**Kick-off: agricultural cargo drone**

Growers on steep ground still carry crates, posts and fertiliser up by hand, because no vehicle gets there. We will build a multirotor drone that flies such loads in on a rope, sets them down and comes back. The customers are contractors and large farms.

**What it must do**
- Carry 80 kg on the sling, and hover with it for 6 minutes.
- Release the load by remote control once it is down, and get free of a snagged rope in flight.
- If one motor stops, still land under control after dropping the load.
- Sense terrain and obstacles around it, and show its heading to the pilot on the ground.

**Limits**
- Ready to fly: at most 3.6 m square, and 1.1 m high on the ground.
- Packed: at most 1.8 x 1.5 m in plan, without tools. It must not start with anything left unlocked.
- 75 kg with one battery pack and the sling gear aboard.
- 52 V supply, to suit the chargers in the field. One person changes a pack by hand, so at most 17 kg each.
- Air up to 45 °C, rain, dust and fertiliser. It is hosed down after work.

**Volume and cost**
20,000 a year. This is professional equipment at the upper end of the market. Reliability comes first, but at this volume the cost of every piece counts.

**Who makes it**
We make components for vehicles and machinery, with our own toolroom, presses, foundry, moulding shop, machining, tube and sheet work, welding, coating and electronics assembly. Suppliers cover forgings, profiles, springs, rubber, bearings, motors, cells and sensors. We have no laminating shop for composites, and don't plan one.

**Design reasoning**

**Lift inside 3.6 m**

I start with the take-off mass. The brief allows 75 kg with one pack. My own sum of the pieces comes to about 86 kg, and I size for that. With a second pack of about 15 kg and the 80 kg load, the aircraft takes off at 181 kg, or 1,776 N.

Eight separate rotors in a ring inside 3.6 m could be about 1.0 m across, with 6.3 m² of disc. Four places with 1.57 m rotors give 7.8 m², need about 10 % less power and need only four arms. One rotor at each place would double the torque per motor, and one failure would bring the aircraft down. So each arm carries two rotors on one axis, turning opposite ways.

The ideal hover power is 1,776^1.5 / √(2 x 1.2 x 7.8) = 17.3 kW. At an assumed 70 % overall that is 25 kW, or 475 A at 52 V. Eight motors then give about 18 N m each at 1,500 rpm. I buy 155 x 16 mm outrunner kits rated at 20 N m, 36 N m peak. At 60 rpm per volt they have voltage to spare at 2,000 rpm. The margin in hover is thin, and the upper motors will sit closest to the limit.

Each rotor runs on two 6004 bearings, 36 mm apart between centres. They are located both ways, because the lower motor hangs upside down. The rotor axes stand 1,648 mm apart and lean 3° inward, which leaves just over 60 mm between the upper tips.

The blades are moulded in PPS-GF40, gated at the root so that the fibres lie along the pull. A blade of about 0.34 kg, centred 0.375 m out, pulls 0.34 x 0.375 x 209² = 5.6 kN at 2,000 rpm. It swings on a 10 mm shoulder bolt held on both sides, by a forged 7075 seat and cap. The section is 6.5 mm thick at the nose with a thin tail, which keeps the mass forward against flutter.

**Arms that fold and don't open**

For gusts I want 1.6 times the hover thrust, or 710 N an arm. A rear arm is 960 mm from rotor to frame, so its root carries 682 N m. A hinge at the frame would have to take all of that. I put it 515 mm from the rotor, where the moment is 366 N m.

The arm is 57.15 x 2 mm tube. At the root collar's edge the stress is 710 N x 930 mm / 4,616 mm³ = 143 MPa. Roll-wrapped carbon would save about 1.4 kg over all the tubes, but we would have to buy in the piece that everything else is glued to. I take 7075-T6, and bond and cross-pin it to die-cast end fittings.

The hinge pin stands upright on one side of the tube and a hand latch on the other, 92 mm apart. A plain hook could be worked open by vibration. The claw here goes 3° past centre and stops on the barrel, so the load holds it shut. A sprung plunger then drops into it. An eccentric catch pin takes up 0.7 mm each way for tolerance and wear. A sensor 0.8 mm from the claw reports an open latch, and the flight controller then refuses to start. The leads cross the fold inside the tube, in waves that give the 70 mm of slack that folding takes.

The arms fold by 145°, the rear pair forward and the front pair back, and the blades lie back along them.

**Getting 682 N m into the frame**

Four die-cast corners join four extruded 6061 beams of 33 x 80 mm. Blanked plates tie them together above and below. One beam takes up to 682 x cos 39° = 530 N m from a corner. Screws in clearance holes would slip under that, so dowels carry it. Four 8 mm dowels at 30 mm radius take 4.4 kN each, which puts 110 MPa on the corner's 5 mm flank. Two dowels would double that to about 220 MPa, and A380 yields at about 160.

Four tight dowels leave no room for error of place. The frame is therefore screwed up and squared in a jig, and each dowel hole is reamed through corner and beam in one stroke. The price is that corners and beams become a matched set, replaced as one.

**Two packs, one rope**

Six minutes at 25 kW takes 2.5 kWh. One battery for that, with reserve, would pass 17 kg. A pack of 52 V and 41 Ah holds 2.1 kWh, with 13.4 kg of cells. Two give 8 minutes on 80 % of their charge, and share the current. At full thrust it rises by 1.6^1.5, to about 960 A, against 500 A from each pack. So there are three places: one in the centre for light trips, and a holder on each side for the full load.

The packs feed two copper bus bars. Each speed controller has its own 125 A fuse and 10 mm² leads. The controllers sit in finned die-cast cases round the arm, close to the motors and in their wash. Their boards are potted against the hose. Each case also carries half of a lamp, red on the front arms and green on the rear.

The rope hangs from a force sensor on the back of a crossbar between two bent cheeks. The 785 N load turns the hook's steel jaw shut against a stop, so the 3.2 N m servo only has to open it once the load is down. For a snag, a hot-wire cutter sits on the rope below the eye. Three radars, a lidar and five cameras are bought complete.

**Making and servicing it**

At 20,000 a year dies and moulds pay, so most of the shaped metal pieces are die-cast and machined only at seats, joint faces and holes. The hood, radar tower and nose are ASA for the sun, and the pack holders, feet and leg clamps are glass-filled nylon. Legs and skids are bent 6061 tube.

Assembly runs from frame to landing gear, arms, bus, deck and sensors, lifting kit, pack and hook, with the blades last. An arm's supply leads unplug at the bus. A controller comes off with its half of the lamp, but its leads are potted in, so it is replaced with them.

**Against the brief**

- 80 kg payload: to be tested. I estimate about 290 kg of full thrust against 181 kg. That takes 960 of the packs' 1,000 A at 52 V, and more as their voltage sags, so the thrust left on a low charge has to be worked out.
- 6 minutes: to be tested; 8 by calculation, on two packs. The aircraft comes with one, so the buyer must be asked whether the second may be an extra.
- Release and snag: to be tested. The cutter only clamps on the rope, and must be shown to stay put.
- One motor out: to be tested. The hook won't open under load, so the rope cutter has to drop it first. Some motors must run above their rated 20 N m until the rope parts, so the cutting time has to be measured. Without load a corner weighs 248 N, which one rotor holds with about 17 N m.
- Sensing: to be tested. Heading: to be tested. The lamps' colours tell front from rear, but must be seen from the ground in daylight.
- 3.6 m square: met, 3.23 m over the tips. 1.1 m high: met, 0.975 m.
- Packed 1.8 x 1.5 m: met, about 1.56 x 1.30 m over the stowed blades, without tools. A strap has to hold the folded arms together.
- No start unlocked: missed in part. The sensors see the claws of the four arm latches, but not their plungers or the battery catches. Each plunger and each catch needs a sensor of its own in the same start check, and the hub board the inputs for them.
- 75 kg: missed, at about 86 kg. The aluminium castings are the main cause; the metal arm tubes add only about 1.4 kg. I see no cheap way to shed 11 kg: can the buyer accept 86, and what the stronger hinge and root castings add?
- 52 V: met, with 14 cells in series at 3.7 V. 17 kg a pack: met, at about 15 kg.
- Rain, dust, fertiliser and hosing: to be tested. The hub board hangs unpotted in a frame with open windows, and must be potted or coated first.
- 45 °C: missed until a bench test says otherwise. One converter on the hub board is estimated at 158 °C against its limit of 150. It needs a heat path to the deck plate, and a new estimate before that test. The upper motors' windings need an estimate in that air too, as they run near their rated torque.
- Cost: not costed. Each piece needs a price at 20,000 a year before release.

Three weak spots remain. The notches of the hinge and root castings come close to yield at full thrust, so an arm needs a proof load and a fatigue test. They must first get larger radii and more wall, worked out against fatigue, which adds weight; the hinge can only grow outward, as the leads fill its bore. In the rear tubes, the aerial's 8 mm lead hole lies on the tension side: 710 x 822 / 4,616 = 126 MPa, and about three times that at its edge. It must move to the tube's side, at mid-height, where bending hardly pulls, and the aerial's band, which covers that spot, needs a way for the lead round to it. The blades' flutter speed is estimated at 2,250 rpm, only an eighth above the top speed, and a spin test must settle it. Until then the controllers must stop at 1,900 rpm: (1,900 / 1,500)² still gives 1.6 times the hover thrust, but leaves less to hold a loaded corner when a motor stops.

I haven't put these changes into the model that follows, and won't release it without them, nor before the buyer has accepted the weight and answered on the second pack.

design.py (build123d, millimetres) builds the pieces and their assembly, and ends with product, the parts list, where each made piece names the folder of its shop programs. Its other words: bodies: what moves as one, the first standing still; joins: how the copies of a body hold; joints: a tree, each at 0 in the pose drawn; flexible: thin and springy; stops: copies that meet at the end of a range; springs: their two ends; cables: drawn only; order: each copy with the way it comes from, and how far; show: about six seconds of the product at work; carries: the load of its use; yearly: how many are made in a year; spec: the ratings, loads, sizes and flows of such a product; drives: what moves each axis; tools: tool points with their payload; balances: it walks, flies, swims or balances; tolerances: datums, sizes and fits that matter, by piece. Part 1 of 5:

FILE: design.py
"""Heavy-lift coaxial agricultural drone with sling kit. The nose points to +y."""
import math
from collections import defaultdict, namedtuple

from build123d import *


# Aircraft. Heights count from the soles of the feet.
HOVER = 870
ROTOR_XY, ARM_Z, TOP_Z = 824, 705, 975
REAR_SWEEP = 51  # rear arms, behind the cross axis; each front arm stands square to its rear arm
MOTOR_TILT = 3  # the rotor axes lean toward the body

# Motor. Heights count along its axis from the arm
BASE_Z, DISH_Z, DISH_D, SPIGOT_D = 46, 66, 154, 50
DISH_VENT, DISH_VENTS = (17, 8), (30, 50, 70, 110, 130, 150)
EAR_T, EAR_TIP_Z, EAR_SCREW_X, EAR_SCREW_Z = 6, 21, 11, 37
STATOR_D, STATOR_BORE, STATOR_H, STATOR_Z, STATOR_SLOTS, WINDING_H = 155, 105, 16, 74, 36, 6
AIR_GAP, MAGNET_T, MAGNETS, YOKE_D, YOKE_Z, YOKE_H = 0.5, 2.5, 42, 166, 72, 20
SHAFT_D, BEARING_D, BEARING_W, BEARING_RING_D = 20, 42, 12, 27  # bearing 6004
BEARING_Z, HUB_TOP, BEARING_SEAT_D, JOURNAL_D = (52, 88), 104, 41.98, 20.01  # 42 N7 and 20 k5
BORE_CLIP_D, BORE_CLIP_T, BORE_GROOVE_W = 44.5, 1.75, 1.85  # DIN 472 42
SHAFT_CLIP_D, SHAFT_CLIP_T, SHAFT_GROOVE_W = 19, 1.2, 1.3  # DIN 471 20
SHAFT_END_Z, SHAFT_HEAD_D, SHAFT_HEAD_H, SHAFT_PRESS = 48, 25, 3, 0.05
SHAFT_RELIEF_D, SHAFT_BORE, SHAFT_BORE_L = 19.8, 13, 72
SPACERS = {"Bearing": (41.275, 2), "Inner": (25.4, 2.6)}  # tube and wall, between the outer and between the inner rings
BELL_Z, BELL_D, RIM_Z, RIM_TOP, RIM_D, BELL_TOP, BELL_VENTS = 66, 172, 101, 113, 196, 126, 12
PHASE_PITCH, PHASE_Z = 8, 56

# Propeller, 62 x 23 inches
PIVOT_R, PIVOT_D, CLAMP_SCREW_XY = 58, 10, 15
SEAT_T, SEAT_BOSS, CLAMP_GAP, CAP_T, CAP_BLOCK = 5, 8, 14, 6, 46
EYE_D, EYE_T, BLADE_BUSH_D, BLADE_WASHER_D, BLADE_WASHER_T = 40, 12, 12, 34, 0.5
DISC_D, DISC_BORE, DISC_T, DISC_FREE = 20, 10.2, 0.8, 1.35  # DIN 2093 B 20; the cap presses it to 1, with 660 N
BLADE_T, BLADE_LAND, BLADE_CAMBER, EYE_WEB, EYE_RIB = 6.5, 1, 0.03, 4.5, 2.5
BLADE_ROWS = [  # from the pivot: x, leading edge, trailing edge, thickness, pitch angle, rise
    (10, 17, -17, BLADE_T, 0, 0), (30, 18, -18, BLADE_T, 0, 0), (60, 24, -27, BLADE_T, 7, 0), (100, 35, -47, BLADE_T, 15, 0),
    (150, 42, -62, BLADE_T, 18, 1), (220, 43, -65, BLADE_T, 17, 2), (320, 40, -59, BLADE_T, 14, 4), (430, 35, -50, BLADE_T, 11, 7),
    (540, 29, -41, BLADE_T, 9, 10), (640, 22, -33, BLADE_T, 7.5, 13), (700, 12, -28, 4.6, 7, 15), (729, -6, -24, 2, 7, 16)]
BLADE_SET, BLADE_SET_L = 3, 150  # moulded this much coarser from this station on, to make up for its flat tail and for the twist of flight
# Shares of chord and thickness. The thick nose carries the torsion and keeps the mass near the lift: no flutter below 2250 rpm
BLADE_SECTION = [(0, 0), (0.03, 0.7), (0.1, 0.98), (0.2, 1), (0.33, 0.92), (0.5, 0.38), (0.7, 0.05), (0.87, 0.01), (1, 0)]
NECK_SECTION = [(0, 0), (0.03, 0.42), (0.1, 0.76), (0.2, 0.95), (0.33, 1), (0.5, 0.94), (0.7, 0.74), (0.87, 0.42), (1, 0)]
NECK_L = 60
BLADE_FOLD, BLADE_STOWED = 125, 90  # a blade folds until its neck meets the cap's block
STOW_SKEW = {"rear": 8, "front": -15}  # stowed blades pass the neighbouring motor

# Arm. Stations count inboard from the rotor axis.
ARM_D, ARM_WALL, BOND = 57.15, 2, 0.1
MOUNT_L, MOUNT_W, MOUNT_WALL, MOUNT_SOCKET_D, MOUNT_SOCKET_S, MOUNT_PIN_S = 104, 96, 3.5, 64, 124, 80
TUBE_TIP_S, EAR_LAND, EAR_LEAD = 52, (68, 26), 0.8
COVER_SCREWS = [(u, v) for u in (-43, 43) for v in (-41, 41)]
ESC_S, ESC_SIZE, ESC_DEPTH, ESC_WALL, ESC_END_WALL, ESC_LUG, ESC_SCREW_XY = 189, 122, 47, 2.5, 6, 7, 54
ESC_FINS, ESC_FIN_PITCH, ESC_FIN_H, ESC_FIN_X, SHROUD_L, SHROUD_H, SHROUD_DEPTH = 9, 6.5, 7, 8, 22, 94, 39
PCB_T, ESC_BOARD, ESC_POST, ESC_SLIT, GASKET_T, POTTING_H = 1.6, (53, 56.5, 42.5), 2, 2, 2.5, 4  # the board is a cross: half its length, width and waist
ESC_BOARD_SCREWS = [(-46, 0), *[(x, y) for x in (-2, 22) for y in (-12, 31)]]
ESC_SUPPLY_PADS, ESC_PHASE_PADS = [(-35, 48), (-22, 48)], [(-14, 39), (10, 39), (34, 39)]
ESC_CAN_PAD, ESC_LINK_PAD, ESC_LAMP_PAD = (-42, 35), (-42, -38), (-36, -30)
CAPACITOR_D, CAPACITOR_PITCH, CAPACITOR_Y, ESC_CHOKE, ESC_PARTS = 10, 11.5, -27, (-46, 24), (102, 69, 2.4)
ESC_CAPACITORS = [(k * CAPACITOR_PITCH, CAPACITOR_Y - n * CAPACITOR_PITCH) for n, row in enumerate((range(-2, 5), range(-2, 4), range(-3, 4))) for k in row]
THERMAL_PAD, PAD_T, PAD_SQUEEZE, LAMP_LEAD = (72, 31, 3, (10, 9.5)), 1, 0.25, (22, -30)
TUBE_SLOT_S, TUBE_SLOT = 226, (36, 22, 8)
LENS_H, LENS_W, LENS_WALL, LAMP_SCREWS, LAMP_BOARD, LAMP_HOLE_D = 22, 96, 2, [(11, 42), (11, -42)], (84, 108), 58
FOLD_S, FOLD_ANGLE, FOLD_PIN_Y, FOLD_PIN_D, FOLD_BUSH_D, KNUCKLE_R = 515, 145, 48, 10, 12, 11
FOLD_FLANGE_T, FOLD_FLANGE, FOLD_SOCKET_L, FOLD_COLLAR_L, ENGAGE = 6, (72, 94), 130, 27, 90
INNER_LUG_Z, OUTER_LUG_Z = (23, 30), (31.1, 38)
LUG_WEB = [(-4, 28.4), (19, 38), (31, 38), (25, 10)]  # half of the web that leads the outer lugs' pull into the collar: y, z
LUG_ROOT_Y, LUG_CORE, LUG_CORE_R, LUG_CORE_L = 21, [(7, 29.5), (24, 33), (24, 18.5)], 2.5, 21
FOLD_PIN_L, FOLD_PIN_HEAD, FOLD_GROOVE = 82, (16, 3), (8, 1.1)  # groove for DIN 6799 8
CROSS_PIN_D, CROSS_PIN_L, FOLD_CROSS_PIN_X, SPIGOT_PIN_L, SPIGOT_PIN_X, STOP_PIN_L = 6, 65, -116, 60, 70, 75  # ISO 8752
LATCH_PIVOT, LATCH_CATCH, LATCH_LUG_Z, LATCH_PIN_L = (7, -44), (-24, -44), (4.8, 12), 24
LATCH_L, LATCH_BACK, LATCH_TAIL, LATCH_LIFT = 108, -63, 40, 20
CLAW_T, CLAW_PAST_CENTRE, CLAW_NOSE_X, CLAW_SCREW_X = 7.94, 3, (-39, -47), (-4, -66)
ECCENTRIC_D, ECCENTRIC_THROW, ECCENTRIC_JOURNAL_D, ECCENTRIC_Z, ECCENTRIC_FLATS = 9, 0.7, 11, (-5.6, 5, 12, 16), 9  # foot, journal, flats, top
ECCENTRIC_NUT_Z, LOCK_AT, LOCK_Z, LOCK_HOLE_D = -11.2, (-43, -46), 5.2, 5
LOCK_D, LOCK_PITCH, LOCK_THREAD_L, LOCK_PIN_D, LOCK_STROKE, LOCK_COLLAR_D, LOCK_COLLAR_Z = 8, 1, 15, 4, 4, 5.4, (-14, -11)  # index plunger M8 x 1
SPIGOT_BORE, SPIGOT_FILLET, SPIGOT_GLUE_GAP, MOUTH_R = 45, 3, 2.3, 3.5
LATCH_SPRING_X, LATCH_SPRING_Y, LATCH_SPRING_D, LATCH_WIRE, LATCH_SPRING_FREE = 20, (-30, -47), 7, 0.9, 21
LATCH_SENSOR_X, LATCH_SENSOR_Y, LATCH_SENSOR_D = -9.5, (-37.2, -22.2), 6  # it sees the claw only while that is shut
ROOT_S, ROOT_FLANGE, ROOT_FLANGE_T, ROOT_COLLAR_L, ROOT_DEPTH, ROOT_PILOT_D = 960, (82, 84), 7, 30, 38, 66
ROOT_SCREWS = [(u, v) for u in (-31, 31) for v in (-33, 33)]
WHIP_S, WHIP_TIP, WHIP_STEM, BAND_W, BAND_DROP = 822, 138, 12, 16, 66

# Centre frame. Beams are given by their centre lines.
FRAME_X, FRAME_REAR, FRAME_Z, FRAME_TOP = 196, -45, 662, 750
CORNER_LEG, CORNER_FLANK, CORNER_WALL, CORNER_FACE_W, CORNER_FACE_T, CORNER_BLEND, DECK_BOSS = 103, 5, 3.5, 88, 7, 46, 38
CORNER_CHEEK, CORNER_FILLET = 6.5, 4  # the walls that carry the root screws' pull from the face to the flanks
BEAM_W, BEAM_H, BEAM_WALL, BEAM_THICK, BEAM_SETBACK = 33, 80, 3, 7, 50
BEAM_HOLE_L = BEAM_THICK + 3  # runs out in the beam's hollow
RING_AT, RING_R, RING_SCREWS = 76, 19, 6
DOWEL_D, DOWEL_L, DOWELS = 8, 12, [(u * 13, v * 27) for u in (1, -1) for v in (1, -1)]  # ISO 8734; they carry the arm's moment into the beam
CORNER_PLAY = 0.6  # at a beam's inner flank; the screws draw it against the outer one
BEAM_WINDOW, BEAM_WINDOW_Y = (76, 54), 174
BELLY_T, DECK_T = 4.76, 4.76
HOOD_REAR, HOOD_NOSE, HOOD_W, HOOD_H, SHELL_WALL = 166, 416, 270, 40, 2.5
HOOD_SCREWS = [(x, y) for x in (-108, 108) for y in (198, 286)]
TOWER_Y, TOWER_W, TOWER_R, TOWER_SCREW_XY, TOWER_CAMERA_DROP, CAMERA_D = 295, 110, 34, 51, 20, 14
TOWER_SEAM = (4, 0.6)
NOSE_Y, NOSE_SIZE, NOSE_H, NOSE_SCREWS = 377, (170, 72), 78, [(-64, 0), (64, 0)]
LIDAR_X, LIDAR_SIZE, LIDAR_SCREW_X, NOSE_CAMERA_X = -16, (64, 50, 52), 20, 42
GNSS_X, GNSS_Y = 165, 228
FLIGHT_Y, FLIGHT_SIZE, FLIGHT_SCREW_X = 235, (110, 70, 24), 61
HUB_Y, HUB_BOARD, HUB_STANDOFF, HUB_SCREWS = 220, (110, 116), 8, [(x, y) for x in (-32, 32) for y in (-40, 40)]
HUB_PORTS = {"supply": (0, -58), "flight controller": (-30, 58), "front radar": (-4, 58), "lidar": (11, 58), "motor pulses": (33, 58),
             "force sensor": (55, -46), "rope cutter": (55, -31), "rear right arm": (55, -11), "front right arm": (55, 34),
             "down radar": (-55, -46), "rear radar": (-55, -31), "rear left arm": (-55, -11), "front left arm": (-55, 34)}
DECK_WINDOW_Y, DECK_SLOT, BELLY_WINDOW_X, BELLY_HOLE = 291, (85, 221), 132, (70, 150)  # cable ways
BUS_Y, BUS_SIZE, BUS_T, BUS_LIFT, BUS_SCREW_Y = 216, (84, 112), 3.04, 16, 35
PLUS_W, PLUS_T, PLUS_POST_Y, HUB_FUSE_Y, HUB_RETURN = 25, 6.35, -59, 59, (33, -62)
ARM_PLUG_Y, PLUG_L, PLUG_W, TONGUE_L, MAIN_SCREW_Y = (-44, -26, 26, 44), 34, {"Arm": 16, "Main": 24}, 12, 5
FUSE_PITCH, FUSE_STRIP, FUSE_BODY = 30, (41, 12, 0.8), (16, 12, 8)  # MIDI, ISO 8820-5 type SF30
HUB_FUSE, CRIMP = (26, 12, 14), (9, 4, 4)
POST_D, POST_PIN_D, POST_PIN_L = 14.287, 14, 15  # the pin of a 14 mm socket contact

# Pack and its three places
PACK_Y, PACK_Z, PACK_H, PACK_SIZE, PACK_R, PACK_STEP, PACK_LID_H, PACK_WALL = 47, 540, 262, (334, 134), 24, 85, 22, 3
LID_LAP, LID_SCREW_X, INSERT_D, INSERT_L, BUTTON_D, BUTTON_AT = 10, 114, 5, 5, 12, (0, -25)
PACK_VENT, PACK_VENTS = (8, 16, 3), [(x, y) for x in (-149, 149) for y in (-22, 0, 22)]  # in floor and lid
HANDLE_L, HANDLE_H, HANDLE_W, HANDLE_T, HANDLE_PILOT = 190, 28, 26, 6, 19
CELLS, CELL_SIZE, CELL_PITCH = 14, (280, 7.6, 212), 8
SOCKET_OFFSET, SOCKET_SIZE, SOCKET_SCREW_X, POLE_X, PLUG_SCREW_X = 92, (76, 34, 34), 46, 18, 33
CONTACT, CONTACT_L, GUIDE_D, GUIDE_L, PLUG_APRON = (2.4, 18), 15, 6, 23, 9
CATCH_OFFSET, CATCH_SIZE, CATCH_SCREW_X, CATCH_STROKE = 189, (84, 24, 20), 34, 9
BAY_Z, BAY_SCREW_X, BAY_FRONT_Y, BAY_FLANGE_T = 612, 110, 128, 4
HOLDER_X, HOLDER_Y, HOLDER_Z, HOLDER_H, HOLDER_SIZE, HOLDER_RIM = 377, 20, 141, 251, (156, 354), (178, 404)
HOLDER_WALL, HOLDER_RIM_T, HOLDER_WINDOW, HOLDER_WINDOW_Z = 3, 4, (296, 80), 76
HOLDER_PLAY, HOLDER_GUIDE_T, HOLDER_LEAD = 0.4, 6, 22
SHELF_X, SHELF_W, SHELF_BOLT_X, SHELF_BOLT_Y, SKID_BOLT_Y = 214, 170, 225, 52, 66

# Landing gear
GEAR_X, GEAR_LEAN, FOOT_Z, KNEE_Z, BRACE_Z = 356, 13, 24, 92, 308
LEG_D, SKID_D, BRACE_D, GEAR_WALL, LEG_BEND_R, SKID_BEND_R = 34.925, 31.75, 25.4, 2, 70, 64
LEG_TOP_Y, FOOT_Y = {"rear": -48, "front": 238}, {"rear": -420, "front": 322}
SKID_RISE_Y = (-232, -162, 132, 200)
LEG_SOCKET_L, LEG_SEAT, LEG_BOLT_AT, LEG_FLANGE, LEG_FLANGE_T = 105, 28, 80, (56, 78), 7
LEG_SCREWS = [(u, v) for u in (-13, 13) for v in (-30, 30)]
SLEEVE_WALL, SLEEVE_PLAY, BOLT_SEAT = 3.5, 0.1, 21.5
CRUSH_D, CRUSH_HOLE_D, CRUSH_SLEEVES = 7.938, 8.1, {"Skid": (SKID_D, 1.2), "Brace": (BRACE_D, 1.7)}  # the tube, and the sleeve's wall
FOOT_UP, FOOT_DOWN, FOOT_TOE, FOOT_SEAT, FOOT_BOLTS = 38, 17, 58, 22, [(0, 22), (42, 0)]
TEE_L, TEE_STUB, TEE_SEAT, TEE_BOLT_AT = 96, 62, 25, (34, 46)

# Lifting kit
CHEEK_X, CHEEK_T, CHEEK_Y, CHEEK_TOP, CHEEK_BEND_R = 243, 4.76, (-85, 175), 492, 6
HANGER_X, HANGER_Y, HANGER_W, HANGER_TAB, HANGER_SCREW_PITCH = 214, (34, 155), 40, 28, 20
BAR_Y, BAR_Z, BAR_SIZE, BAR_WALL = 108, 443, (50, 76), 4
BAR_PORTS = [(u, v) for u in (-19, 19) for v in (-32, 32)]
SENSOR_SIZE, SENSOR_SCREW_X, CLEAT_X, CLEAT_SIZE = (58, 54, 72), 16, 73, (30, 54, 26)
DOWN_RADAR_Y, RADAR_SCREW_X, RADAR_ARM_T, ROPE_D, EYE_DROP = 208, 20, 3.04, 8, 22
HOOK_AT, HOOK_HEADING = (0, -1030), 62
HOOK_SIZE, HOOK_DEPTH, HOOK_WELLS = (108, 118), 56, [(-23, 20), (23, 20)]
HOOK_PLATE_T, HOOK_GAP, HOOK_BOLTS = 3.04, 8.4, [(0, 42), (-23, -14), (-14, -91)]  # for the rope, the plates, and the jaw's stop
JAW_T, JAW_PIVOT_Y, JAW_SHAFT_D, JAW_OPEN = 7.94, -38, 10, 60
HOOK_CELL_AT, RECEIVER_AT, RECEIVER_PORTS, PORT_D = (-24, -19), (26, -15), [(0, 9), (0, -9)], 10  # its button and charging socket
SERVO_POST_L, SERVO_SCREWS = 14, [(5, 34.85), (-5, -14.65)]  # standard servo

# Leads, and their places in an arm
PACK_LEAD_D, MAIN_D, POWER_D, PHASE_D = 16, 14, 7, 6.3  # silicone leads of 70, 50, 10 and 8 mm2
CAN_D, DATA_D, THIN_D = 4, 3, 2
POLE_Z, LANE_Z, CAN_Z, LATCH_LEAD_Z, COAX_Z, CABLE_CLAMP_S, RISER_X = 8.5, (14.3, 7.2), 19.6, 22.4, -20.5, 312, 185
LEAD_HOLE_D, LEAD_BUSH_D, LEAD_BUSH_L = 8, 8.8, 3
CLIP_W, CLIP_T, CLIP_GRIP, CLIP_AXIS_Z, CLIP_SCREW_X, CLIP_END = 10, 1.2, 2.6, 8.2, 15, 20  # P-clip for 14 mm
TIE_W, TIE_T, TIE_REACH, TIES_AT = 4.8, 1.2, 19.2, (170, 270)  # down the rear left leg

DRAFT, STOCK = 1, 0.5
SINK_D = 11.2  # ISO 10642 M5
PITCH = {3: 0.5, 4: 0.7, 5: 0.8, 6: 1, 8: 1.25, 10: 1.5}
CLEAR = {3: 3.4, 4: 4.5, 5: 5.5, 6: 6.6, 8: 9}
SIDES = (1, -1)
CUT, KEEP = Mode.SUBTRACT, Mode.INTERSECT
X, Y, Z = Vector(1, 0, 0), Vector(0, 1, 0), Vector(0, 0, 1)


# ---------------------------------------------------------------- features

def sin(angle):
    return math.sin(math.radians(angle))


def cos(angle):
    return math.cos(math.radians(angle))


def tan(angle):
    return math.tan(math.radians(angle))


def polar(r, angle):
    return Vector(r * cos(angle), r * sin(angle))


def spot(place, *point):
    """A point given in a place's own coordinates."""
    return (place * Pos(Vector(*point))).position


def heading(place, way):
    return spot(place, way) - place.position


def facing(at, way, x_dir=None):
    return Plane(origin=at, z_dir=way, x_dir=x_dir).location


def both_sides(half):
    """A whole outline from its right half."""
    return [*half, *[(-p[0], *p[1:]) for p in reversed(half)]]


def rounded(w, h, r=0, at=((0, 0),)):
    with BuildSketch() as sketch:
        with Locations(*at):
            RectangleRounded(w, h, r) if r else Rectangle(w, h)
    return sketch.sketch


def discs(d, at=((0, 0),)):
    with BuildSketch() as sketch:
        with Locations(*at):
            Circle(d / 2)
    return sketch.sketch


def around(r, count, start=0):
    return [Rot(0, 0, start + 360 * k / count) * Pos(r, 0) for k in range(count)]


def outline(points):
    """A polygon; a third number rounds that corner."""
    turn = sum(a[0] * b[1] - a[1] * b[0] for a, b in zip(points, [*points[1:], points[0]]))
    with BuildSketch() as sketch:
        Polygon(*[tuple(p[:2]) for p in points[::1 if turn > 0 else -1]], align=None)
        for p in points:
            if len(p) > 2:
                fillet(sketch.vertices().sort_by_distance((p[0], p[1], 0))[0], p[2])
    return sketch.sketch


FLAT, ACROSS_X, ACROSS_Y = Location(), Plane.YZ.location, Plane.XZ.location


def pad(sketch, z0, z1, draft=0, mode=Mode.ADD, on=FLAT):
    """Extrudes a sketch from z0 to z1, narrowing by the draft as it goes."""
    with BuildPart() as feature:
        extrude(sketch, amount=abs(z1 - z0), dir=Z, taper=draft)
        if z1 < z0:
            mirror(about=Plane.XY, mode=Mode.REPLACE)
    add(on * Pos(0, 0, z0) * feature.part, mode=mode)


def turned(profile, mode=Mode.ADD, on=FLAT):
    """Revolves a profile of (radius, height) about the z of a place."""
    with BuildPart() as feature:
        revolve(Plane.XZ * outline(profile), Axis.Z)
    add(on * feature.part, mode=mode)


def ring(outer, inner, z0, z1, mode=Mode.ADD, on=FLAT):
    turned([(inner / 2, z0), (outer / 2, z0), (outer / 2, z1), (inner / 2, z1)], mode, on)


def seat_bore(d, mouth, floor, on=FLAT, lead=0.6):
    """A bore with a lead-in chamfer at its mouth and a shoulder to stop on."""
    out = math.copysign(1, mouth - floor)
    turned([(0, floor), (d / 2, floor), (d / 2, mouth - out * lead), (d / 2 + lead + 1, mouth + out), (0, mouth + out)], CUT, on)


Drilling = namedtuple("Drilling", "at along d depth kind", defaults=["plain"])  # kind: plain, tap, fine (a fine thread right through), ream or sink


def drillings(points, z, d, depth, kind="plain", on=FLAT, way=-1):
    """Holes that start at height z of a place and run down its z (way=1: up)."""
    return [Drilling(spot(on, u, v, z), heading(on, Z * way), d, depth, kind) for u, v in points]


def tap_drill(d):
    return round(d - PITCH[d] + 0.01, 1)


def drill(holes):
    tools = []
    for hole in holes:
        r, end = hole.d / 2, -hole.depth
        profile = [(0, 1), (r, 1), (r, end), (0, end - 0.6 * r)]
        if hole.kind == "tap":
            core, floor = tap_drill(hole.d) / 2, end - 2 * PITCH[hole.d]
            profile = [*profile[:3], (core, end), (core, floor), (0, floor - 0.6 * core)]
        if hole.kind == "sink":
            profile = [(0, 1), (SINK_D / 2 + 1, 1), (r, r - SINK_D / 2), *profile[2:]]
        with BuildPart() as tool:
            turned(profile, on=facing(hole.at, -hole.along))
        tools.append(tool.part)
    add(tools, mode=CUT)


def mirrored(shape, plane):
    with BuildPart() as other:
        mirror(shape, about=plane)
    return other.part


def make_ring(outer, inner, length):
    with BuildPart() as sleeve:
        ring(outer, inner, 0, length)
    return sleeve.part


# ---------------------------------------------------------------- motor

EAR_IN, GATE_LAND = MOUNT_W / 2 + 0.05, 22
BEARING_TOP = BEARING_Z[1] + BEARING_W
EAR_HOLES = [Drilling(Vector(x, s * (EAR_IN + EAR_T), EAR_SCREW_Z), Y * -s, CLEAR[5], EAR_T + 1) for s in SIDES for x in (-EAR_SCREW_X, EAR_SCREW_X)]
CLAMP_SCREWS = [(u * CLAMP_SCREW_XY, v * CLAMP_SCREW_XY) for u in SIDES for v in SIDES]
BELL_HOLES = drillings(CLAMP_SCREWS, BELL_TOP, 5, 16, "tap")


def dish_notches():
    """For the phase leads, and for the air that the bell draws over the windings."""
    with BuildPart() as ways:
        pad(rounded(14, 3 * PHASE_PITCH + 4, at=around(72, 2)), DISH_Z + 1, PHASE_Z - 4, 3)
        pad(rounded(14, DISH_VENT[0], at=[place for turn in DISH_VENTS for place in around(72, 2, turn)]), DISH_Z + 1, DISH_Z - DISH_VENT[1], 3)
    return ways.part


def motor_base_casting():
    hub, seat, floor = BEARING_D / 2, STATOR_BORE / 2, BASE_Z + 3
    with BuildPart() as base:
        turned([(18, BASE_Z - 3), (SPIGOT_D / 2 - 0.3, BASE_Z - 3), (SPIGOT_D / 2 - 0.1, BASE_Z), (69, BASE_Z, 3), (DISH_D / 2 - 0.25, BASE_Z + 5, 3), (DISH_D / 2, DISH_Z),
                (DISH_D / 2 - 2.3, DISH_Z), (DISH_D / 2 - 2.7, BASE_Z + 6.5), (68.5, floor, 2), (seat + 2.6, floor, 1.5), (seat + 2.1, STATOR_Z + STOCK), (seat + 0.6, STATOR_Z + STOCK),
                (seat + 0.3, STATOR_Z + STATOR_H), (seat - 2.4, STATOR_Z + STATOR_H), (seat - 3.2, floor, 1.5), (hub + 5, floor, 1.5), (hub + 4, HUB_TOP),
                (hub - 0.3, HUB_TOP), (hub - 1.2, BEARING_Z[0] + STOCK), (17.7, BEARING_Z[0] + STOCK)])
        pad(rounded(27, 3.4, at=around(37.5, 6, 30)), floor, STATOR_Z + 8, DRAFT)  # spokes
        pad(discs(9, [polar(61.5, turn + k * 180) for turn in (-25, 0, 25) for k in (0, 1)]), BASE_Z - 1, floor, 3, CUT)  # air inlets and drains
        add(dish_notches(), mode=CUT)
        pad(rounded(GATE_LAND, 2, at=[(0, DISH_D / 2 - 0.8)]), DISH_Z, DISH_Z - 3.5, DRAFT)  # land for the gate
        for s in SIDES:
            with BuildSketch(Plane.XY.offset(BASE_Z)):
                with Locations((0, s * (EAR_IN + EAR_T / 2))):
                    Rectangle(64, EAR_T + 1.6)
            with BuildSketch(Plane.XY.offset(EAR_TIP_Z)):
                with Locations((0, s * (EAR_IN + EAR_T / 2))):
                    Rectangle(14, EAR_T + 0.6)
            loft(ruled=True)
    return base.part


def make_motor_base():
    with BuildPart() as base:
        add(motor_base_casting())
        seat_bore(BEARING_SEAT_D, HUB_TOP, BEARING_Z[0])  # for two bearings 6004
        ring(BORE_CLIP_D, 0, BEARING_TOP, BEARING_TOP + BORE_GROOVE_W, CUT)
        seat, top = STATOR_BORE / 2 - 0.03, STATOR_Z + STATOR_H
        turned([(seat, STATOR_Z), (seat + 5, STATOR_Z), (seat + 5, top + 0.5), (seat - 1, top + 0.5), (seat, top - 0.5)], CUT)
        flanks = [(0, s * (EAR_IN + offset)) for s in SIDES for offset in (-2, EAR_T + 2)]
        pad(rounded(70, 4, at=flanks), BASE_Z, EAR_TIP_Z - 1, mode=CUT)
        drill(EAR_HOLES)
    return base.part


BELL_SHUT_Z = RIM_TOP + 0.8


def bell_vents():
    with BuildPart() as vents:
        pad(rounded(22, 11, 5, around(63, BELL_VENTS)), RIM_TOP + 5, RIM_TOP - 3, 3)
    return vents.part


def bell_casting():
    skirt, yoke, rim, bore, ledge = BELL_D / 2, YOKE_D / 2, RIM_D / 2, SHAFT_D / 2, YOKE_Z + YOKE_H - STOCK
    with BuildPart() as bell:
        turned([(yoke - 0.3, BELL_Z), (skirt - 0.6, BELL_Z), (skirt - 0.2, RIM_Z - 13, 8), (rim - 6, RIM_Z - 1.5, 2), (rim, RIM_Z), (rim - 0.2, RIM_TOP - 1),
                (rim - 2.1, RIM_TOP - 1), (rim - 2.4, RIM_Z + 2), (rim - 7.4, RIM_Z + 0.6), (skirt + 1.6, RIM_Z - 5), (skirt - 0.9, RIM_Z - 5), (skirt - 1.4, RIM_TOP, 2),
                (42, RIM_TOP + 3, 4), (30, BELL_TOP + STOCK), (bore - 0.5, BELL_TOP + STOCK), (bore - 1, BELL_SHUT_Z),
                (bore - 0.5, BEARING_TOP - STOCK), (13, BEARING_TOP - STOCK), (13.2, HUB_TOP + 1), (14.6, HUB_TOP + 3), (15, BELL_TOP - 3.5),
                (29, BELL_TOP - 3.5, 2), (40.5, RIM_TOP + 0.4, 4), (yoke - 1.9, RIM_TOP - 1.8, 1.5), (yoke - 1.5, ledge), (yoke - 0.8, ledge)])
        pad(discs(11, CLAMP_SCREWS), BELL_TOP - 3, BELL_TOP - 14, 2)
        pad(rounded(8, 7.5, at=around(16, 4, 45)), BELL_TOP - 3, BELL_TOP - 14, 2)
        pad(rounded(41, 2.6, at=around(62, BELL_VENTS, 15)), RIM_TOP + 0.6, RIM_Z + 1, 1.5)  # fan vanes
        pad(discs(3.6, CLAMP_SCREWS), BELL_TOP + 1, BELL_TOP - 10, 2, CUT)
        add(bell_vents(), mode=CUT)
    return bell.part


def make_bell():
    with BuildPart() as bell:
        add(bell_casting())
        ring(70, 0, BELL_TOP, BELL_TOP + 2, CUT)
        ring(30, 0, BEARING_TOP - 2, BEARING_TOP, CUT)
        seat_bore(YOKE_D + 0.1, BELL_Z, YOKE_Z + YOKE_H)
        seat_bore(SHAFT_D, BELL_TOP, BEARING_TOP - 1, lead=0.4)
        drill(BELL_HOLES)
    return bell.part


SHAFT_PROFILE = [(JOURNAL_D / 2 - 0.8, SHAFT_END_Z), (JOURNAL_D / 2, SHAFT_END_Z + 0.8), (JOURNAL_D / 2, BEARING_Z[0] + BEARING_W),
                 (SHAFT_RELIEF_D / 2, BEARING_Z[0] + BEARING_W + 1), (SHAFT_RELIEF_D / 2, BEARING_Z[1] - 2), (JOURNAL_D / 2, BEARING_Z[1] - 1),
                 (JOURNAL_D / 2, BEARING_TOP + 1), ((SHAFT_D + SHAFT_PRESS) / 2, BEARING_TOP + 2),
                 ((SHAFT_D + SHAFT_PRESS) / 2, BELL_TOP), (SHAFT_HEAD_D / 2 - 0.05, BELL_TOP), (SHAFT_HEAD_D / 2 - 0.05, BELL_TOP + SHAFT_HEAD_H)]


def make_motor_shaft():
    with BuildPart() as shaft:
        turned([(0, SHAFT_END_Z), *SHAFT_PROFILE, (0, BELL_TOP + SHAFT_HEAD_H)])
        ring(SHAFT_D + 2, SHAFT_CLIP_D, BEARING_Z[0] - SHAFT_GROOVE_W, BEARING_Z[0], CUT)
        drill(drillings([(0, 0)], SHAFT_END_Z, SHAFT_BORE, SHAFT_BORE_L, way=1))
    return shaft.part


SPACER_L = BEARING_Z[1] - BEARING_Z[0] - BEARING_W


def make_spacer(kind):
    """Both are of one length. The shaft is pressed in against a tube under the lower inner ring, so no force crosses the balls."""
    d, wall = SPACERS[kind]
    return make_ring(d, d - 2 * wall, SPACER_L)


COIL_R = (STATOR_D + STATOR_BORE) / 4 + 1.5


def make_stator():
    with BuildPart() as stator:
        ring(STATOR_BORE + 11, STATOR_BORE, STATOR_Z, STATOR_Z + STATOR_H)
        pad(rounded(20, 5, at=around(STATOR_D / 2 - 10.05, STATOR_SLOTS)), STATOR_Z, STATOR_Z + STATOR_H)  # teeth
        pad(rounded(15, 9.4, at=around(COIL_R, STATOR_SLOTS)), STATOR_Z - WINDING_H, STATOR_Z + STATOR_H + WINDING_H)  # coils
    return stator.part


def make_magnet_ring():
    bore = STATOR_D + 2 * AIR_GAP
    with BuildPart() as rotor:
        with BuildSketch(Plane.XY.offset(YOKE_Z)):
            Circle(YOKE_D / 2)
            Circle(bore / 2, mode=CUT)
            with PolarLocations(bore / 2, MAGNETS):
                Rectangle(2 * MAGNET_T, 2, mode=CUT)
        extrude(amount=YOKE_H)
    return rotor.part


def make_circlip(outer, inner, t, gap):
    with BuildPart() as clip:
        ring(outer, inner, 0, t)
        pad(rounded(outer, gap, at=[(outer / 2, 0)]), 0, t, mode=CUT)
    return clip.part


# ---------------------------------------------------------------- propeller

PIVOTS = [(s * PIVOT_R, 0) for s in SIDES]
CLAMP_OUTLINE = [(0, -33, 70), (PIVOT_R + 23, -19, 19), (PIVOT_R + 23, 19, 19), (0, 33, 70), (-PIVOT_R - 23, 19, 19), (-PIVOT_R - 23, -19, 19)]
FORGE_DRAFT, FORGE_STOCK = 5, 1
SEAT_HOLES = drillings(PIVOTS, SEAT_T, 8, SEAT_T + SEAT_BOSS + 3, "tap") + drillings(CLAMP_SCREWS, SEAT_T, CLEAR[5], 7) + drillings([(0, 0)], SEAT_T, SHAFT_HEAD_D, 7, "ream")
CAP_HOLES = drillings(PIVOTS, 0, PIVOT_D, CAP_T + 1, "ream", way=1) + drillings(CLAMP_SCREWS, -CLAMP_GAP, CLEAR[5], CLAMP_GAP + CAP_T + 1, way=1)


def blade_seat_forging():
    with BuildPart() as seat:
        pad(outline(CLAMP_OUTLINE), SEAT_T + FORGE_STOCK, 0, FORGE_DRAFT)
        pad(discs(56), 0, -FORGE_STOCK, 30)
        pad(discs(24, PIVOTS), 0, -SEAT_BOSS, 20)
    return seat.part


def make_blade_seat():
    with BuildPart() as seat:
        add(blade_seat_forging())
        split(bisect_by=Plane.XY.offset(SEAT_T), keep=Keep.BOTTOM)
        ring(60, 0, -2, 0, CUT)
        drill(SEAT_HOLES)
    return seat.part


def blade_cap_forging():
    with BuildPart() as cap:
        pad(outline(CLAMP_OUTLINE), 0, CAP_T, FORGE_DRAFT)
        fillet(cap.edges().group_by(Axis.Z)[-1], 2)
        pad(discs(BLADE_WASHER_D + 2, PIVOTS), 0, -FORGE_STOCK, 30)
        pad(rounded(CAP_BLOCK, CAP_BLOCK, 9), 0, -CLAMP_GAP - FORGE_STOCK, FORGE_DRAFT)
        turned([(0, CAP_T), (15, CAP_T), (11, CAP_T + 9, 4), (0, CAP_T + 9)])
        turned([(0, -1), (10, -1, 4), (13, -CLAMP_GAP - 2), (0, -CLAMP_GAP - 2)], CUT)
    return cap.part


def make_blade_cap():
    with BuildPart() as cap:
        add(blade_cap_forging())
        split(bisect_by=Plane.XY.offset(-CLAMP_GAP), keep=Keep.TOP)
        pad(discs(BLADE_WASHER_D + 4, PIVOTS), 0, -2, mode=CUT)
        drill(CAP_HOLES)
    return cap.part


def camber_point(row, u):
    """The middle of a blade's section, u of the chord behind its leading edge."""
    x, lead, trail, _, angle, rise = row
    y = lead + u * (trail - lead)
    pitch = angle + BLADE_SET * min(1, x / BLADE_SET_L)
    camber = 27 / 4 * BLADE_CAMBER * (lead - trail) * u * (1 - u) ** 2  # its crest lies at a third of the chord, so that the air hardly twists the blade
    return Vector(x, y, rise + bool(angle) * (y * tan(pitch) + camber))


def aerofoil(row):
    shares = NECK_SECTION if row[0] < NECK_L else BLADE_SECTION
    upper, lower = ([camber_point(row, u) + Z * s * (BLADE_LAND + (row[3] - BLADE_LAND) * t) / 2 for u, t in shares] for s in SIDES)
    along = [u ** 0.8 for u, _ in shares]
    return Face(Wire([Edge.make_spline(upper, parameters=along), Edge.make_line(upper[-1], lower[-1]),
                      Edge.make_spline(lower, parameters=along), Edge.make_line(lower[0], upper[0])]))


def solid_blade():
    with BuildPart() as blade:
        loft([aerofoil(row) for row in BLADE_ROWS])
        eye, half = EYE_D / 2, EYE_T / 2
        turned([(0, -half), (eye - 0.15, -half), (eye, 0), (eye - 0.15, half), (0, half)], on=Rot(0, 0, 135))
        Hole(BLADE_BUSH_D / 2)
    return blade.part


def blade_pockets(side):
    with BuildSketch() as sectors:
        Circle(EYE_D / 2 - 2.6)
        Circle(BLADE_BUSH_D / 2 + 4, mode=CUT)
        add(rounded(EYE_D / 2, EYE_RIB, at=around(EYE_D / 4, 6)[1:]), mode=CUT)  # ribs; one at the neck would make a lump
    with BuildPart() as pockets:  # the eye is cored alike from both faces, so that its web lies in line with the neck's pull
        pad(sectors.sketch, side * (EYE_T / 2 + 1), side * EYE_WEB / 2, 2)
    return pockets.part


def make_blade_ccw():
    with BuildPart() as blade:
        add(solid_blade())
        add([blade_pockets(side) for side in SIDES], mode=CUT)
    return blade.part


def make_blade_cw():
    return mirrored(make_blade_ccw(), Plane.XZ)


def make_flanged_bush(bore, outer, length, flange):
    with BuildPart() as bush:
        turned([(bore / 2, 1), (flange / 2, 1), (flange / 2, 0), (outer / 2, 0), (outer / 2, 1.6 - length), (outer / 2 - 0.2, 1 - length), (bore / 2, 1 - length)])
    return bush.part


def make_disc_spring():
    with BuildPart() as disc:
        turned([(DISC_D / 2, 0), (DISC_D / 2, DISC_T), (DISC_BORE / 2, DISC_FREE), (DISC_BORE / 2, DISC_FREE - DISC_T)])
    return disc.part


def make_blade_bolt():
    shoulder = CLAMP_GAP + CAP_T
    with BuildPart() as bolt:  # ISO 7379 10 x 20, M8; an adhesive patch locks its thread
        turned([(0, -13), (3.3, -13), (4, -12.3), (4, -2.8), (3.1, -2.8), (3.1, 0), (PIVOT_D / 2 - 0.02, 0), (PIVOT_D / 2 - 0.02, shoulder),
                (8, shoulder), (8, shoulder + 6.4), (7.4, shoulder + 7), (0, shoulder + 7)])
        key_socket(5, shoulder + 7, 4.2)
    return bolt.part


# ---------------------------------------------------------------- arm

SOCKET_BORE = ARM_D + 2 * BOND
MOUNT_TUBE = Rot(0, MOTOR_TILT, 0) * facing((0, 0, 0), -X, Y)  # in the mount: z runs inboard along the tube
MOUNT_CORE = facing((0, 0, (MOUNT_SOCKET_S + TUBE_TIP_S) / 2 * sin(MOTOR_TILT)), -X, Y)  # the socket is cored square to the box, and bored to its lean
MOUNT_HOLES = ([Drilling(Vector(x, s * MOUNT_W / 2, v * EAR_SCREW_Z), Y * -s, 5, 11, "tap") for s in SIDES for v in SIDES for x in (-EAR_SCREW_X, EAR_SCREW_X)]
               + drillings(COVER_SCREWS, MOUNT_L / 2, 3, 8, "tap", ACROSS_X)
               + [Drilling(spot(MOUNT_TUBE, s * MOUNT_SOCKET_D / 2, 0, MOUNT_PIN_S), Y * -s, CROSS_PIN_D, 7) for s in SIDES])


def cored_socket(mouth, floor, through, d=SOCKET_BORE, on=FLAT):
    """The tapered core that leaves stock in a tube's socket, and the cable way behind its shoulder."""
    out, r = math.copysign(1, mouth - floor), d / 2 - 0.3
    turned([(0, mouth), (r, mouth), (r - abs(mouth - floor) * tan(0.7), floor + out * STOCK), (r - 3.5, floor + out * STOCK),
            (r - 3.5 - abs(floor - through) * tan(DRAFT), through), (0, through)], CUT, on)


def motor_mount_casting():
    with BuildPart() as mount:
        for s in SIDES:
            pad(rounded(MOUNT_L + 10, 2 * BASE_Z + 2.4, 4, [(5, 0)]), 0, s * MOUNT_W / 2, DRAFT, on=ACROSS_Y)
            lands = rounded(*EAR_LAND, 3, [(0, v * (BASE_Z - EAR_LAND[1] / 2)) for v in SIDES])  # milled to width for the motors' ears
            pad(lands, s * MOUNT_W / 2, s * (MOUNT_W / 2 + STOCK), 10, on=ACROSS_Y)
        split(bisect_by=Plane.YZ.offset(MOUNT_L / 2), keep=Keep.BOTTOM)
        r = MOUNT_SOCKET_D / 2
        turned([(0, 46), (r, 46), (r, MOUNT_SOCKET_S), (0, MOUNT_SOCKET_S)], on=MOUNT_TUBE)
        room = rounded(MOUNT_W - 2 * MOUNT_WALL + 1, 2 * (BASE_Z - MOUNT_WALL) + 1, 15)
        pad(room, MOUNT_L / 2, MOUNT_WALL - MOUNT_L / 2, 0.7, CUT, ACROSS_X)
        cored_socket(MOUNT_SOCKET_S + 3, TUBE_TIP_S + 1.2, 42, SOCKET_BORE - 4, MOUNT_CORE)
    return mount.part


def make_motor_mount():
    half = MOUNT_W / 2
    with BuildPart() as mount:
        add(motor_mount_casting())
        section = both_sides([(half - EAR_LEAD, -BASE_Z), (half, EAR_LEAD - BASE_Z), (half, BASE_Z - EAR_LEAD), (half - EAR_LEAD, BASE_Z)])
        pad(outline(section), -150, 150, mode=KEEP, on=ACROSS_X)
        Hole(SPIGOT_D / 2)
        seat_bore(SOCKET_BORE, MOUNT_SOCKET_S, TUBE_TIP_S, MOUNT_TUBE)
        drill(MOUNT_HOLES)
    return mount.part


def make_mount_cover():
    with BuildPart() as cover:
        pad(rounded(MOUNT_W, 2 * BASE_Z - 1, 4), 0, SHELL_WALL, 2)
        pad(rounded(74, 82, 6), SHELL_WALL, 7, 20)
        pad(rounded(70, 78, 5), 0, 7 - SHELL_WALL, 20, CUT)
        pad(discs(CLEAR[3], COVER_SCREWS), 0, SHELL_WALL, mode=CUT)
    return cover.part


ESC_FLOOR = ESC_DEPTH - ESC_WALL
ESC_SEAT = ESC_FLOOR - ESC_POST
ESC_LAND = ESC_SEAT + PAD_T - PAD_SQUEEZE
LAMP = facing((-ESC_SIZE / 2, 0, 0), -X, Z) * Rot(0, DRAFT, 0)  # on a case's inboard wall
ESC_CLEAR_HOLES = drillings([(s * ESC_SCREW_XY, ESC_SCREW_XY) for s in SIDES], ESC_LUG, CLEAR[4], ESC_LUG + 1)
ESC_HOLES = (drillings([(s * ESC_SCREW_XY, ESC_SCREW_XY) for s in SIDES], 0, CLEAR[4], ESC_LUG + 1, way=1)
             + drillings([(s * ESC_SCREW_XY, -ESC_SCREW_XY) for s in SIDES], 0, 4, ESC_LUG + 2, "tap", way=1)
             + drillings(ESC_BOARD_SCREWS, ESC_SEAT, 3, 5.5, "tap", way=1)
             + drillings(LAMP_SCREWS, 0, 3, ESC_END_WALL + 2, "tap", LAMP) + drillings([LAMP_LEAD], 0, LEAD_HOLE_D, ESC_END_WALL + 1, on=LAMP))
LEAD_NOTCH_Y, LEAD_NOTCH_W, LEAD_NOTCH_H, CLAMP_SLIT = 37, 9, 1.5 * PHASE_PITCH + 0.5, 0.5


def cross_plan(x, y, notch, r):
    return outline(both_sides([(notch, -y, r), (notch, -notch, r), (x, -notch, r), (x, notch, r), (notch, notch, r), (notch, y, r)]))


def controller_case_room():
    half = ESC_SIZE / 2
    with BuildPart() as room:
        pad(cross_plan(half - ESC_END_WALL, half - ESC_WALL, ESC_SCREW_XY - 7 - ESC_WALL, 3), 0, ESC_FLOOR, DRAFT)
        pad(discs(7, ESC_BOARD_SCREWS), ESC_FLOOR, ESC_SEAT, 5, CUT)  # the board's posts
        pad(rounded(THERMAL_PAD[0] + 1, THERMAL_PAD[1] + 1, THERMAL_PAD[2], [THERMAL_PAD[3]]), ESC_FLOOR, ESC_LAND, 10, CUT)  # the land behind the bridges
        pad(rounded(SHROUD_L + 10, SHROUD_H - 9, 2, [(half + SHROUD_L / 2 + 5, 0)]), 0, SHROUD_DEPTH - ESC_WALL, DRAFT)
        ring(ARM_D, 0, -half - 1, half + 2, on=ACROSS_X)
        pad(rounded(12, LEAD_NOTCH_W, at=[(half - 3, s * LEAD_NOTCH_Y) for s in SIDES]), 0, LEAD_NOTCH_H, 2)
    return room.part


def controller_case_casting():
    """One half of the box round the tube: x along the arm, z from the joint face out to the fins. The slit has a gasket above, and drains below."""
    half = ESC_SIZE / 2
    with BuildPart() as case:
        pad(cross_plan(half, half, ESC_SCREW_XY - 7, 4), 0, ESC_DEPTH, DRAFT)
        fillet(case.edges().group_by(Axis.Z)[-1], 2.5)
        pad(rounded(ESC_SIZE, ESC_SIZE, 6), 0, ESC_LUG, DRAFT)
        pad(rounded(SHROUD_L + 6, SHROUD_H - 4, 2, [(half + SHROUD_L / 2 - 3, 0)]), 0, SHROUD_DEPTH, DRAFT)  # shroud over the phase leads
        fins = [(ESC_FIN_X + (k - (ESC_FINS - 1) / 2) * ESC_FIN_PITCH, 0) for k in range(ESC_FINS)]
        pad(rounded(2.6, ESC_SIZE - 10, at=fins), ESC_DEPTH, ESC_DEPTH + ESC_FIN_H, 3)
        pad(discs(10, ESC_BOARD_SCREWS), ESC_DEPTH, ESC_DEPTH + 5.5, 10)
        pad(outline([(half + 1, 0, 2), (half + SHROUD_L + 4, -17), (half + SHROUD_L + 4, 17)]), 30, SHROUD_DEPTH + 1, mode=CUT)
        add(controller_case_room(), mode=CUT)
        split(bisect_by=Plane.XY.offset(ESC_SLIT / 2))  # the screws draw the halves onto the tube
    return case.part


def make_controller_case():
    with BuildPart() as case:
        add(controller_case_casting())
        drill(ESC_HOLES)
    return case.part


GASKET_STEP, GASKET_IN = ESC_SCREW_XY - 7 - ESC_WALL, ESC_SIZE / 2 - ESC_END_WALL
GASKET_OUTLINE = [(ESC_SIZE / 2, GASKET_STEP - 1.5), (ESC_SIZE / 2, ESC_SIZE / 2, 6), (-ESC_SIZE / 2, ESC_SIZE / 2, 6), (-ESC_SIZE / 2, ARM_D / 2), (-GASKET_IN, ARM_D / 2),
                  (-GASKET_IN, GASKET_STEP, 3), (-GASKET_STEP, GASKET_STEP, 3), (-GASKET_STEP, GASKET_IN, 3), (GASKET_STEP, GASKET_IN, 3), (GASKET_STEP, GASKET_STEP - 1.5, 3)]
GASKET_PUNCHED = {CLEAR[4]: [(s * ESC_SCREW_XY, ESC_SCREW_XY) for s in SIDES]}


def make_case_gasket():
    return make_plate(GASKET_OUTLINE, GASKET_T, GASKET_PUNCHED)

def make_potting():
    """Poured over the board and its leads' joints, so that each half can be hosed down."""
    leads = {POWER_D: ESC_SUPPLY_PADS, PHASE_D: ESC_PHASE_PADS, CAN_D: [ESC_CAN_PAD], THIN_D: [ESC_LINK_PAD, ESC_LAMP_PAD]}
    with BuildPart() as potting:
        add(controller_case_room())
        split(bisect_by=Plane.XY.offset(ESC_SEAT - PCB_T - POTTING_H))
        pad(cross_plan(*ESC_BOARD, 3), ESC_SEAT, ESC_SEAT - PCB_T, mode=CUT)
        pad(rounded(*ESC_PARTS[:2]), ESC_SEAT, ESC_SEAT - PCB_T - ESC_PARTS[2], mode=CUT)  # one room for all the low parts that it embeds
        pad(rounded(*THERMAL_PAD[:3], [THERMAL_PAD[3]]), ESC_SEAT, ESC_LAND, mode=CUT)
        pad(discs(6.1, ESC_BOARD_SCREWS), ESC_SEAT, ESC_SEAT - PCB_T - 3.2, mode=CUT)  # the screws' heads
        for d, centres in (*leads.items(), (CAPACITOR_D, [*ESC_CAPACITORS, ESC_CHOKE])):
            pad(discs(d + 0.4, centres), 0, ESC_SEAT, mode=CUT)
    return potting.part


def make_lead_grommet():
    """Threaded on the phase leads before they are soldered in; squeezed between the halves of the case, it grips them."""
    w, h = LEAD_NOTCH_W / 2 + 0.25, LEAD_NOTCH_H + 0.25
    with BuildPart() as grommet:
        pad(outline(both_sides([(w - h * tan(2), -h), (w, 0), (w - h * tan(2), h)])), 0, ESC_END_WALL + 1, 0.5)
        pad(rounded(2 * w + 1.5, 2 * h + 3, 1), -1.5, 0, DRAFT)
        pad(discs(PHASE_D + 0.1, [(0, k * PHASE_PITCH) for k in (-1, 0, 1)]), -1.5, ESC_END_WALL + 1, 0.5, CUT)
    return grommet.part


def make_lead_bush():
    r, bore = LEAD_BUSH_D / 2, THIN_D / 2
    with BuildPart() as bush:
        turned([(bore + 0.1, 0), (r, 0), (r - 0.05, LEAD_BUSH_L - 0.6), (r - 0.6, LEAD_BUSH_L), (bore, LEAD_BUSH_L)])
    return bush.part


def make_board(plan, screws, hole=0, at=()):
    with BuildPart() as board:
        pad(plan, 0, PCB_T)
        pad(discs(3.2, screws), 0, PCB_T, mode=CUT)
        if hole:
            pad(discs(hole, at), 0, PCB_T, mode=CUT)
    return board.part


def face_down(points):
    return [(-x, y) for x, y in points]


def make_controller_board():
    return make_board(cross_plan(*ESC_BOARD, 3), face_down(ESC_BOARD_SCREWS), 5.3, face_down(ESC_SUPPLY_PADS + ESC_PHASE_PADS))


def lamp_parting(inset):
    """What half a lamp leaves free: the tube, and the other half."""
    with BuildSketch() as free:
        Circle(LAMP_HOLE_D / 2 + inset)
        add(rounded(ESC_SIZE, 2 * ESC_SIZE, at=[((CLAMP_SLIT - ESC_SIZE) / 2 + inset, 0)]))
        fillet(free.vertices().sort_by_distance((0, 0, 0))[:2], 5 - inset)
    return free.sketch


def make_lamp_board():
    with BuildPart() as board:
        add(make_board(rounded(*LAMP_BOARD, 3), LAMP_SCREWS))
        pad(lamp_parting(LENS_WALL + 0.5), 0, PCB_T, mode=CUT)
    return board.part


def make_thermal_pad():
    with BuildPart() as sheet:
        pad(rounded(*THERMAL_PAD[:3], [THERMAL_PAD[3]]), 0, PAD_T)
    return sheet.part


LENS_SCREW_Z = PCB_T + LENS_WALL


def make_lamp_lens():
    """One half of the lamp round the arm; it comes off with its controller."""
    with BuildPart() as lens:
        for inset, mode in ((0, Mode.ADD), (LENS_WALL, CUT)):
            with BuildPart(mode=mode) as cup:
                pad(rounded(LENS_W - 2 * inset, ESC_SIZE - 2 * inset, 12 - inset), 0, LENS_H - inset, 4)
                fillet(cup.edges().group_by(Axis.Z)[-1], 7 - inset)
                pad(lamp_parting(inset + LENS_H * tan(0.6)), LENS_H, 0, 0.6, CUT)
        pad(discs(11.5, LAMP_SCREWS), LENS_H - 1, PCB_T, DRAFT)
        pad(discs(7.5, LAMP_SCREWS), LENS_H, LENS_SCREW_Z, DRAFT, CUT)
        pad(discs(CLEAR[3], LAMP_SCREWS), 0, LENS_SCREW_Z, mode=CUT)
    return lens.part


FRONT_ROOT_S = (ROTOR_XY - FRAME_X - (FRAME_REAR + ROTOR_XY - ROOT_S * sin(REAR_SWEEP))) / sin(REAR_SWEEP)
INNER_TUBE_S = FOLD_S + FOLD_SOCKET_L - ENGAGE
ROOT_PIN_Z = 18
ARM_TUBES = {  # first station, last station, stations of the cross pins
    "outer": (TUBE_TIP_S, FOLD_S - FOLD_COLLAR_L - SPIGOT_GLUE_GAP, (MOUNT_PIN_S, FOLD_S - SPIGOT_PIN_X)),
    "rear": (INNER_TUBE_S, ROOT_S + ROOT_DEPTH, (FOLD_S - FOLD_CROSS_PIN_X, ROOT_S - ROOT_PIN_Z)),
    "front": (INNER_TUBE_S, FRONT_ROOT_S + ROOT_DEPTH, (FOLD_S - FOLD_CROSS_PIN_X, FRONT_ROOT_S - ROOT_PIN_Z))}


def arm_tube_holes(kind):
    pins = [Drilling(Vector(-station, s * ARM_D / 2, 0), Y * -s, CROSS_PIN_D, ARM_WALL + 2) for station in ARM_TUBES[kind][2] for s in SIDES]
    return pins + drillings([(-WHIP_S, 0)] * (kind == "rear"), -ARM_D / 2, LEAD_HOLE_D, ARM_WALL + 2, way=1)


def make_arm_tube(kind):
    first, last, _ = ARM_TUBES[kind]
    with BuildPart() as tube:
        ring(ARM_D, ARM_D - 2 * ARM_WALL, -last, -first, on=ACROSS_X)
        drill(arm_tube_holes(kind))
        if kind == "outer":
            pad(rounded(*TUBE_SLOT, [(-TUBE_SLOT_S, 0)]), -ARM_D, ARM_D, mode=CUT)
    return tube.part


CABLE_CLAMP_D = ARM_D - 2 * ARM_WALL + 0.8


def make_cable_clamp():
    """Grips the leads behind the fold, so that their soldered joints take no pull."""
    with BuildPart() as clamp:
        pad(discs(CABLE_CLAMP_D), 0, 4, DRAFT)
        pad(rounded(POWER_D, POWER_D + LANE_Z[0] - LANE_Z[1], 3.4, [(0, s * sum(LANE_Z) / 2) for s in SIDES]), 0, 4, 0.5, CUT)
        pad(rounded(CAN_D, 2 * CAN_D, 1.9, [(0, CAN_Z - CAN_D / 2)]), 0, 4, 0.5, CUT)
    return clamp.part


STOP_PIN = Vector(0, FOLD_PIN_Y) + polar(KNUCKLE_R + CROSS_PIN_D / 2, FOLD_ANGLE + 65) + polar(16, FOLD_ANGLE - 25)
SPIGOT_OD = ARM_D - 2 * ARM_WALL - 2 * BOND
FOLD_SOCKET_HOLES = (drillings([(0, FOLD_PIN_Y)], INNER_LUG_Z[1], FOLD_BUSH_D, 2 * INNER_LUG_Z[1] + 2, "ream")
                     + [Drilling(STOP_PIN + Z * s * INNER_LUG_Z[1], Z * -s, CROSS_PIN_D, 12) for s in SIDES]
                     + [Drilling(Vector(FOLD_CROSS_PIN_X, s * 33, 0), Y * -s, CROSS_PIN_D, 7) for s in SIDES]
                     + drillings([LOCK_AT], LATCH_LUG_Z[1], LOCK_D, 10, "fine")
                     + [Drilling(Vector(LATCH_SENSOR_X, -35, 0), Y, LATCH_SENSOR_D + 0.1, 13)])
FOLD_SPIGOT_HOLES = (drillings([(0, FOLD_PIN_Y)], OUTER_LUG_Z[1], FOLD_PIN_D, 2 * OUTER_LUG_Z[1] + 2, "ream")
                     + [Drilling(Vector(SPIGOT_PIN_X, s * SPIGOT_OD / 2, 0), Y * -s, CROSS_PIN_D, 7) for s in SIDES]
                     + drillings([LATCH_PIVOT], LATCH_LUG_Z[1], CROSS_PIN_D, LATCH_PIN_L + 2, "ream")
                     + [Drilling(Vector(LATCH_SPRING_X, LATCH_SPRING_Y[0] - 1.3, 0), Y, LATCH_SPRING_D + 0.1, 1.3)])
ECCENTRIC_AT = (LATCH_CATCH[0], LATCH_CATCH[1] - ECCENTRIC_THROW)
ECCENTRIC_BOLT_HOLES = drillings([ECCENTRIC_AT], ECCENTRIC_Z[0], 5.1, 7)
LUG_FACED, LUG_SLOT, LUG_CUT_Y = 27, 12.7, (36, 74)


def face_lugs(levels, way):
    """Slots beside the lugs, from the joint face inward."""
    with BuildSketch() as slots:
        with Locations(*[(sum(LUG_CUT_Y) / 2, s * z) for s in SIDES for z in levels]):
            SlotCenterToCenter(LUG_CUT_Y[1] - LUG_CUT_Y[0], LUG_SLOT)
    pad(slots.sketch, -way * (KNUCKLE_R + 4), way * LUG_FACED, mode=CUT, on=ACROSS_X)


def bell_mouth(r, out):
    """The leads slide over it when the arm folds."""
    return [(0, out), (r + MOUTH_R + 0.5, out), (r + MOUTH_R + 0.5, 0), (r, 0, MOUTH_R)]


def fold_flange(way):
    pad(rounded(*FOLD_FLANGE, 22), 0, way * FOLD_FLANGE_T, DRAFT, on=ACROSS_X)


def lug_pair(profile, levels, stock=0):
    """Two lugs of one profile, above and below the tube's axis, drafted both ways from the joint face."""
    with BuildPart() as lugs:
        bands = rounded(200, levels[1] - levels[0] + 2 * stock, at=[(0, s * sum(levels) / 2) for s in SIDES])
        for way in SIDES:
            pad(bands, 0, way * 90, DRAFT, on=ACROSS_X)
        pad(profile, -60, 60, mode=KEEP)
    add(lugs.part)


def knuckle(points):
    with BuildSketch() as sketch:
        add(outline(points))
        add(discs(2 * KNUCKLE_R, [(0, FOLD_PIN_Y)]))
    return sketch.sketch


def barrel_point(x):
    """On the fold socket's tapered barrel."""
    return 34 + 2 * (x + 5) / (FOLD_SOCKET_L - 5), x


def fold_socket_casting():
    """The hinge's fixed half: x runs outboard from the joint face, the pin is on +y and the latch on -y."""
    floor = ENGAGE - FOLD_SOCKET_L
    with BuildPart() as socket:
        fold_flange(-1)
        turned([(0, -5), barrel_point(-5), barrel_point(-FOLD_SOCKET_L), (0, -FOLD_SOCKET_L)], on=ACROSS_X)
        lug_pair(knuckle([(0, 8), (0, 63.5), (-27, 62.5, 8), (-62, 8)]), INNER_LUG_Z, 0.7)
        for s in SIDES:  # stepped ribs over and under the socket
            with BuildPart() as rib:
                pad(rounded(7, 120), -5, -122, DRAFT, on=ACROSS_X)
                steps = [(-5, 30), (-5, 44), (-48, 43), (-54, 39.5), (-106, 38.5), (-120, 30)]
                pad(outline([(x, s * z) for x, z in steps]), -5, 5, mode=KEEP, on=ACROSS_Y)
        lug_pair(outline([(0, -30), (0, -56), (-51, -55, 7), (-57, -30)]), LATCH_LUG_Z)
        cored_socket(-FOLD_SOCKET_L, floor, floor + 3, on=ACROSS_X)
        turned([*bell_mouth(30.4, 1), (29.6, floor + 3, 1.5), (0, floor + 3)], CUT, ACROSS_X)
    return socket.part
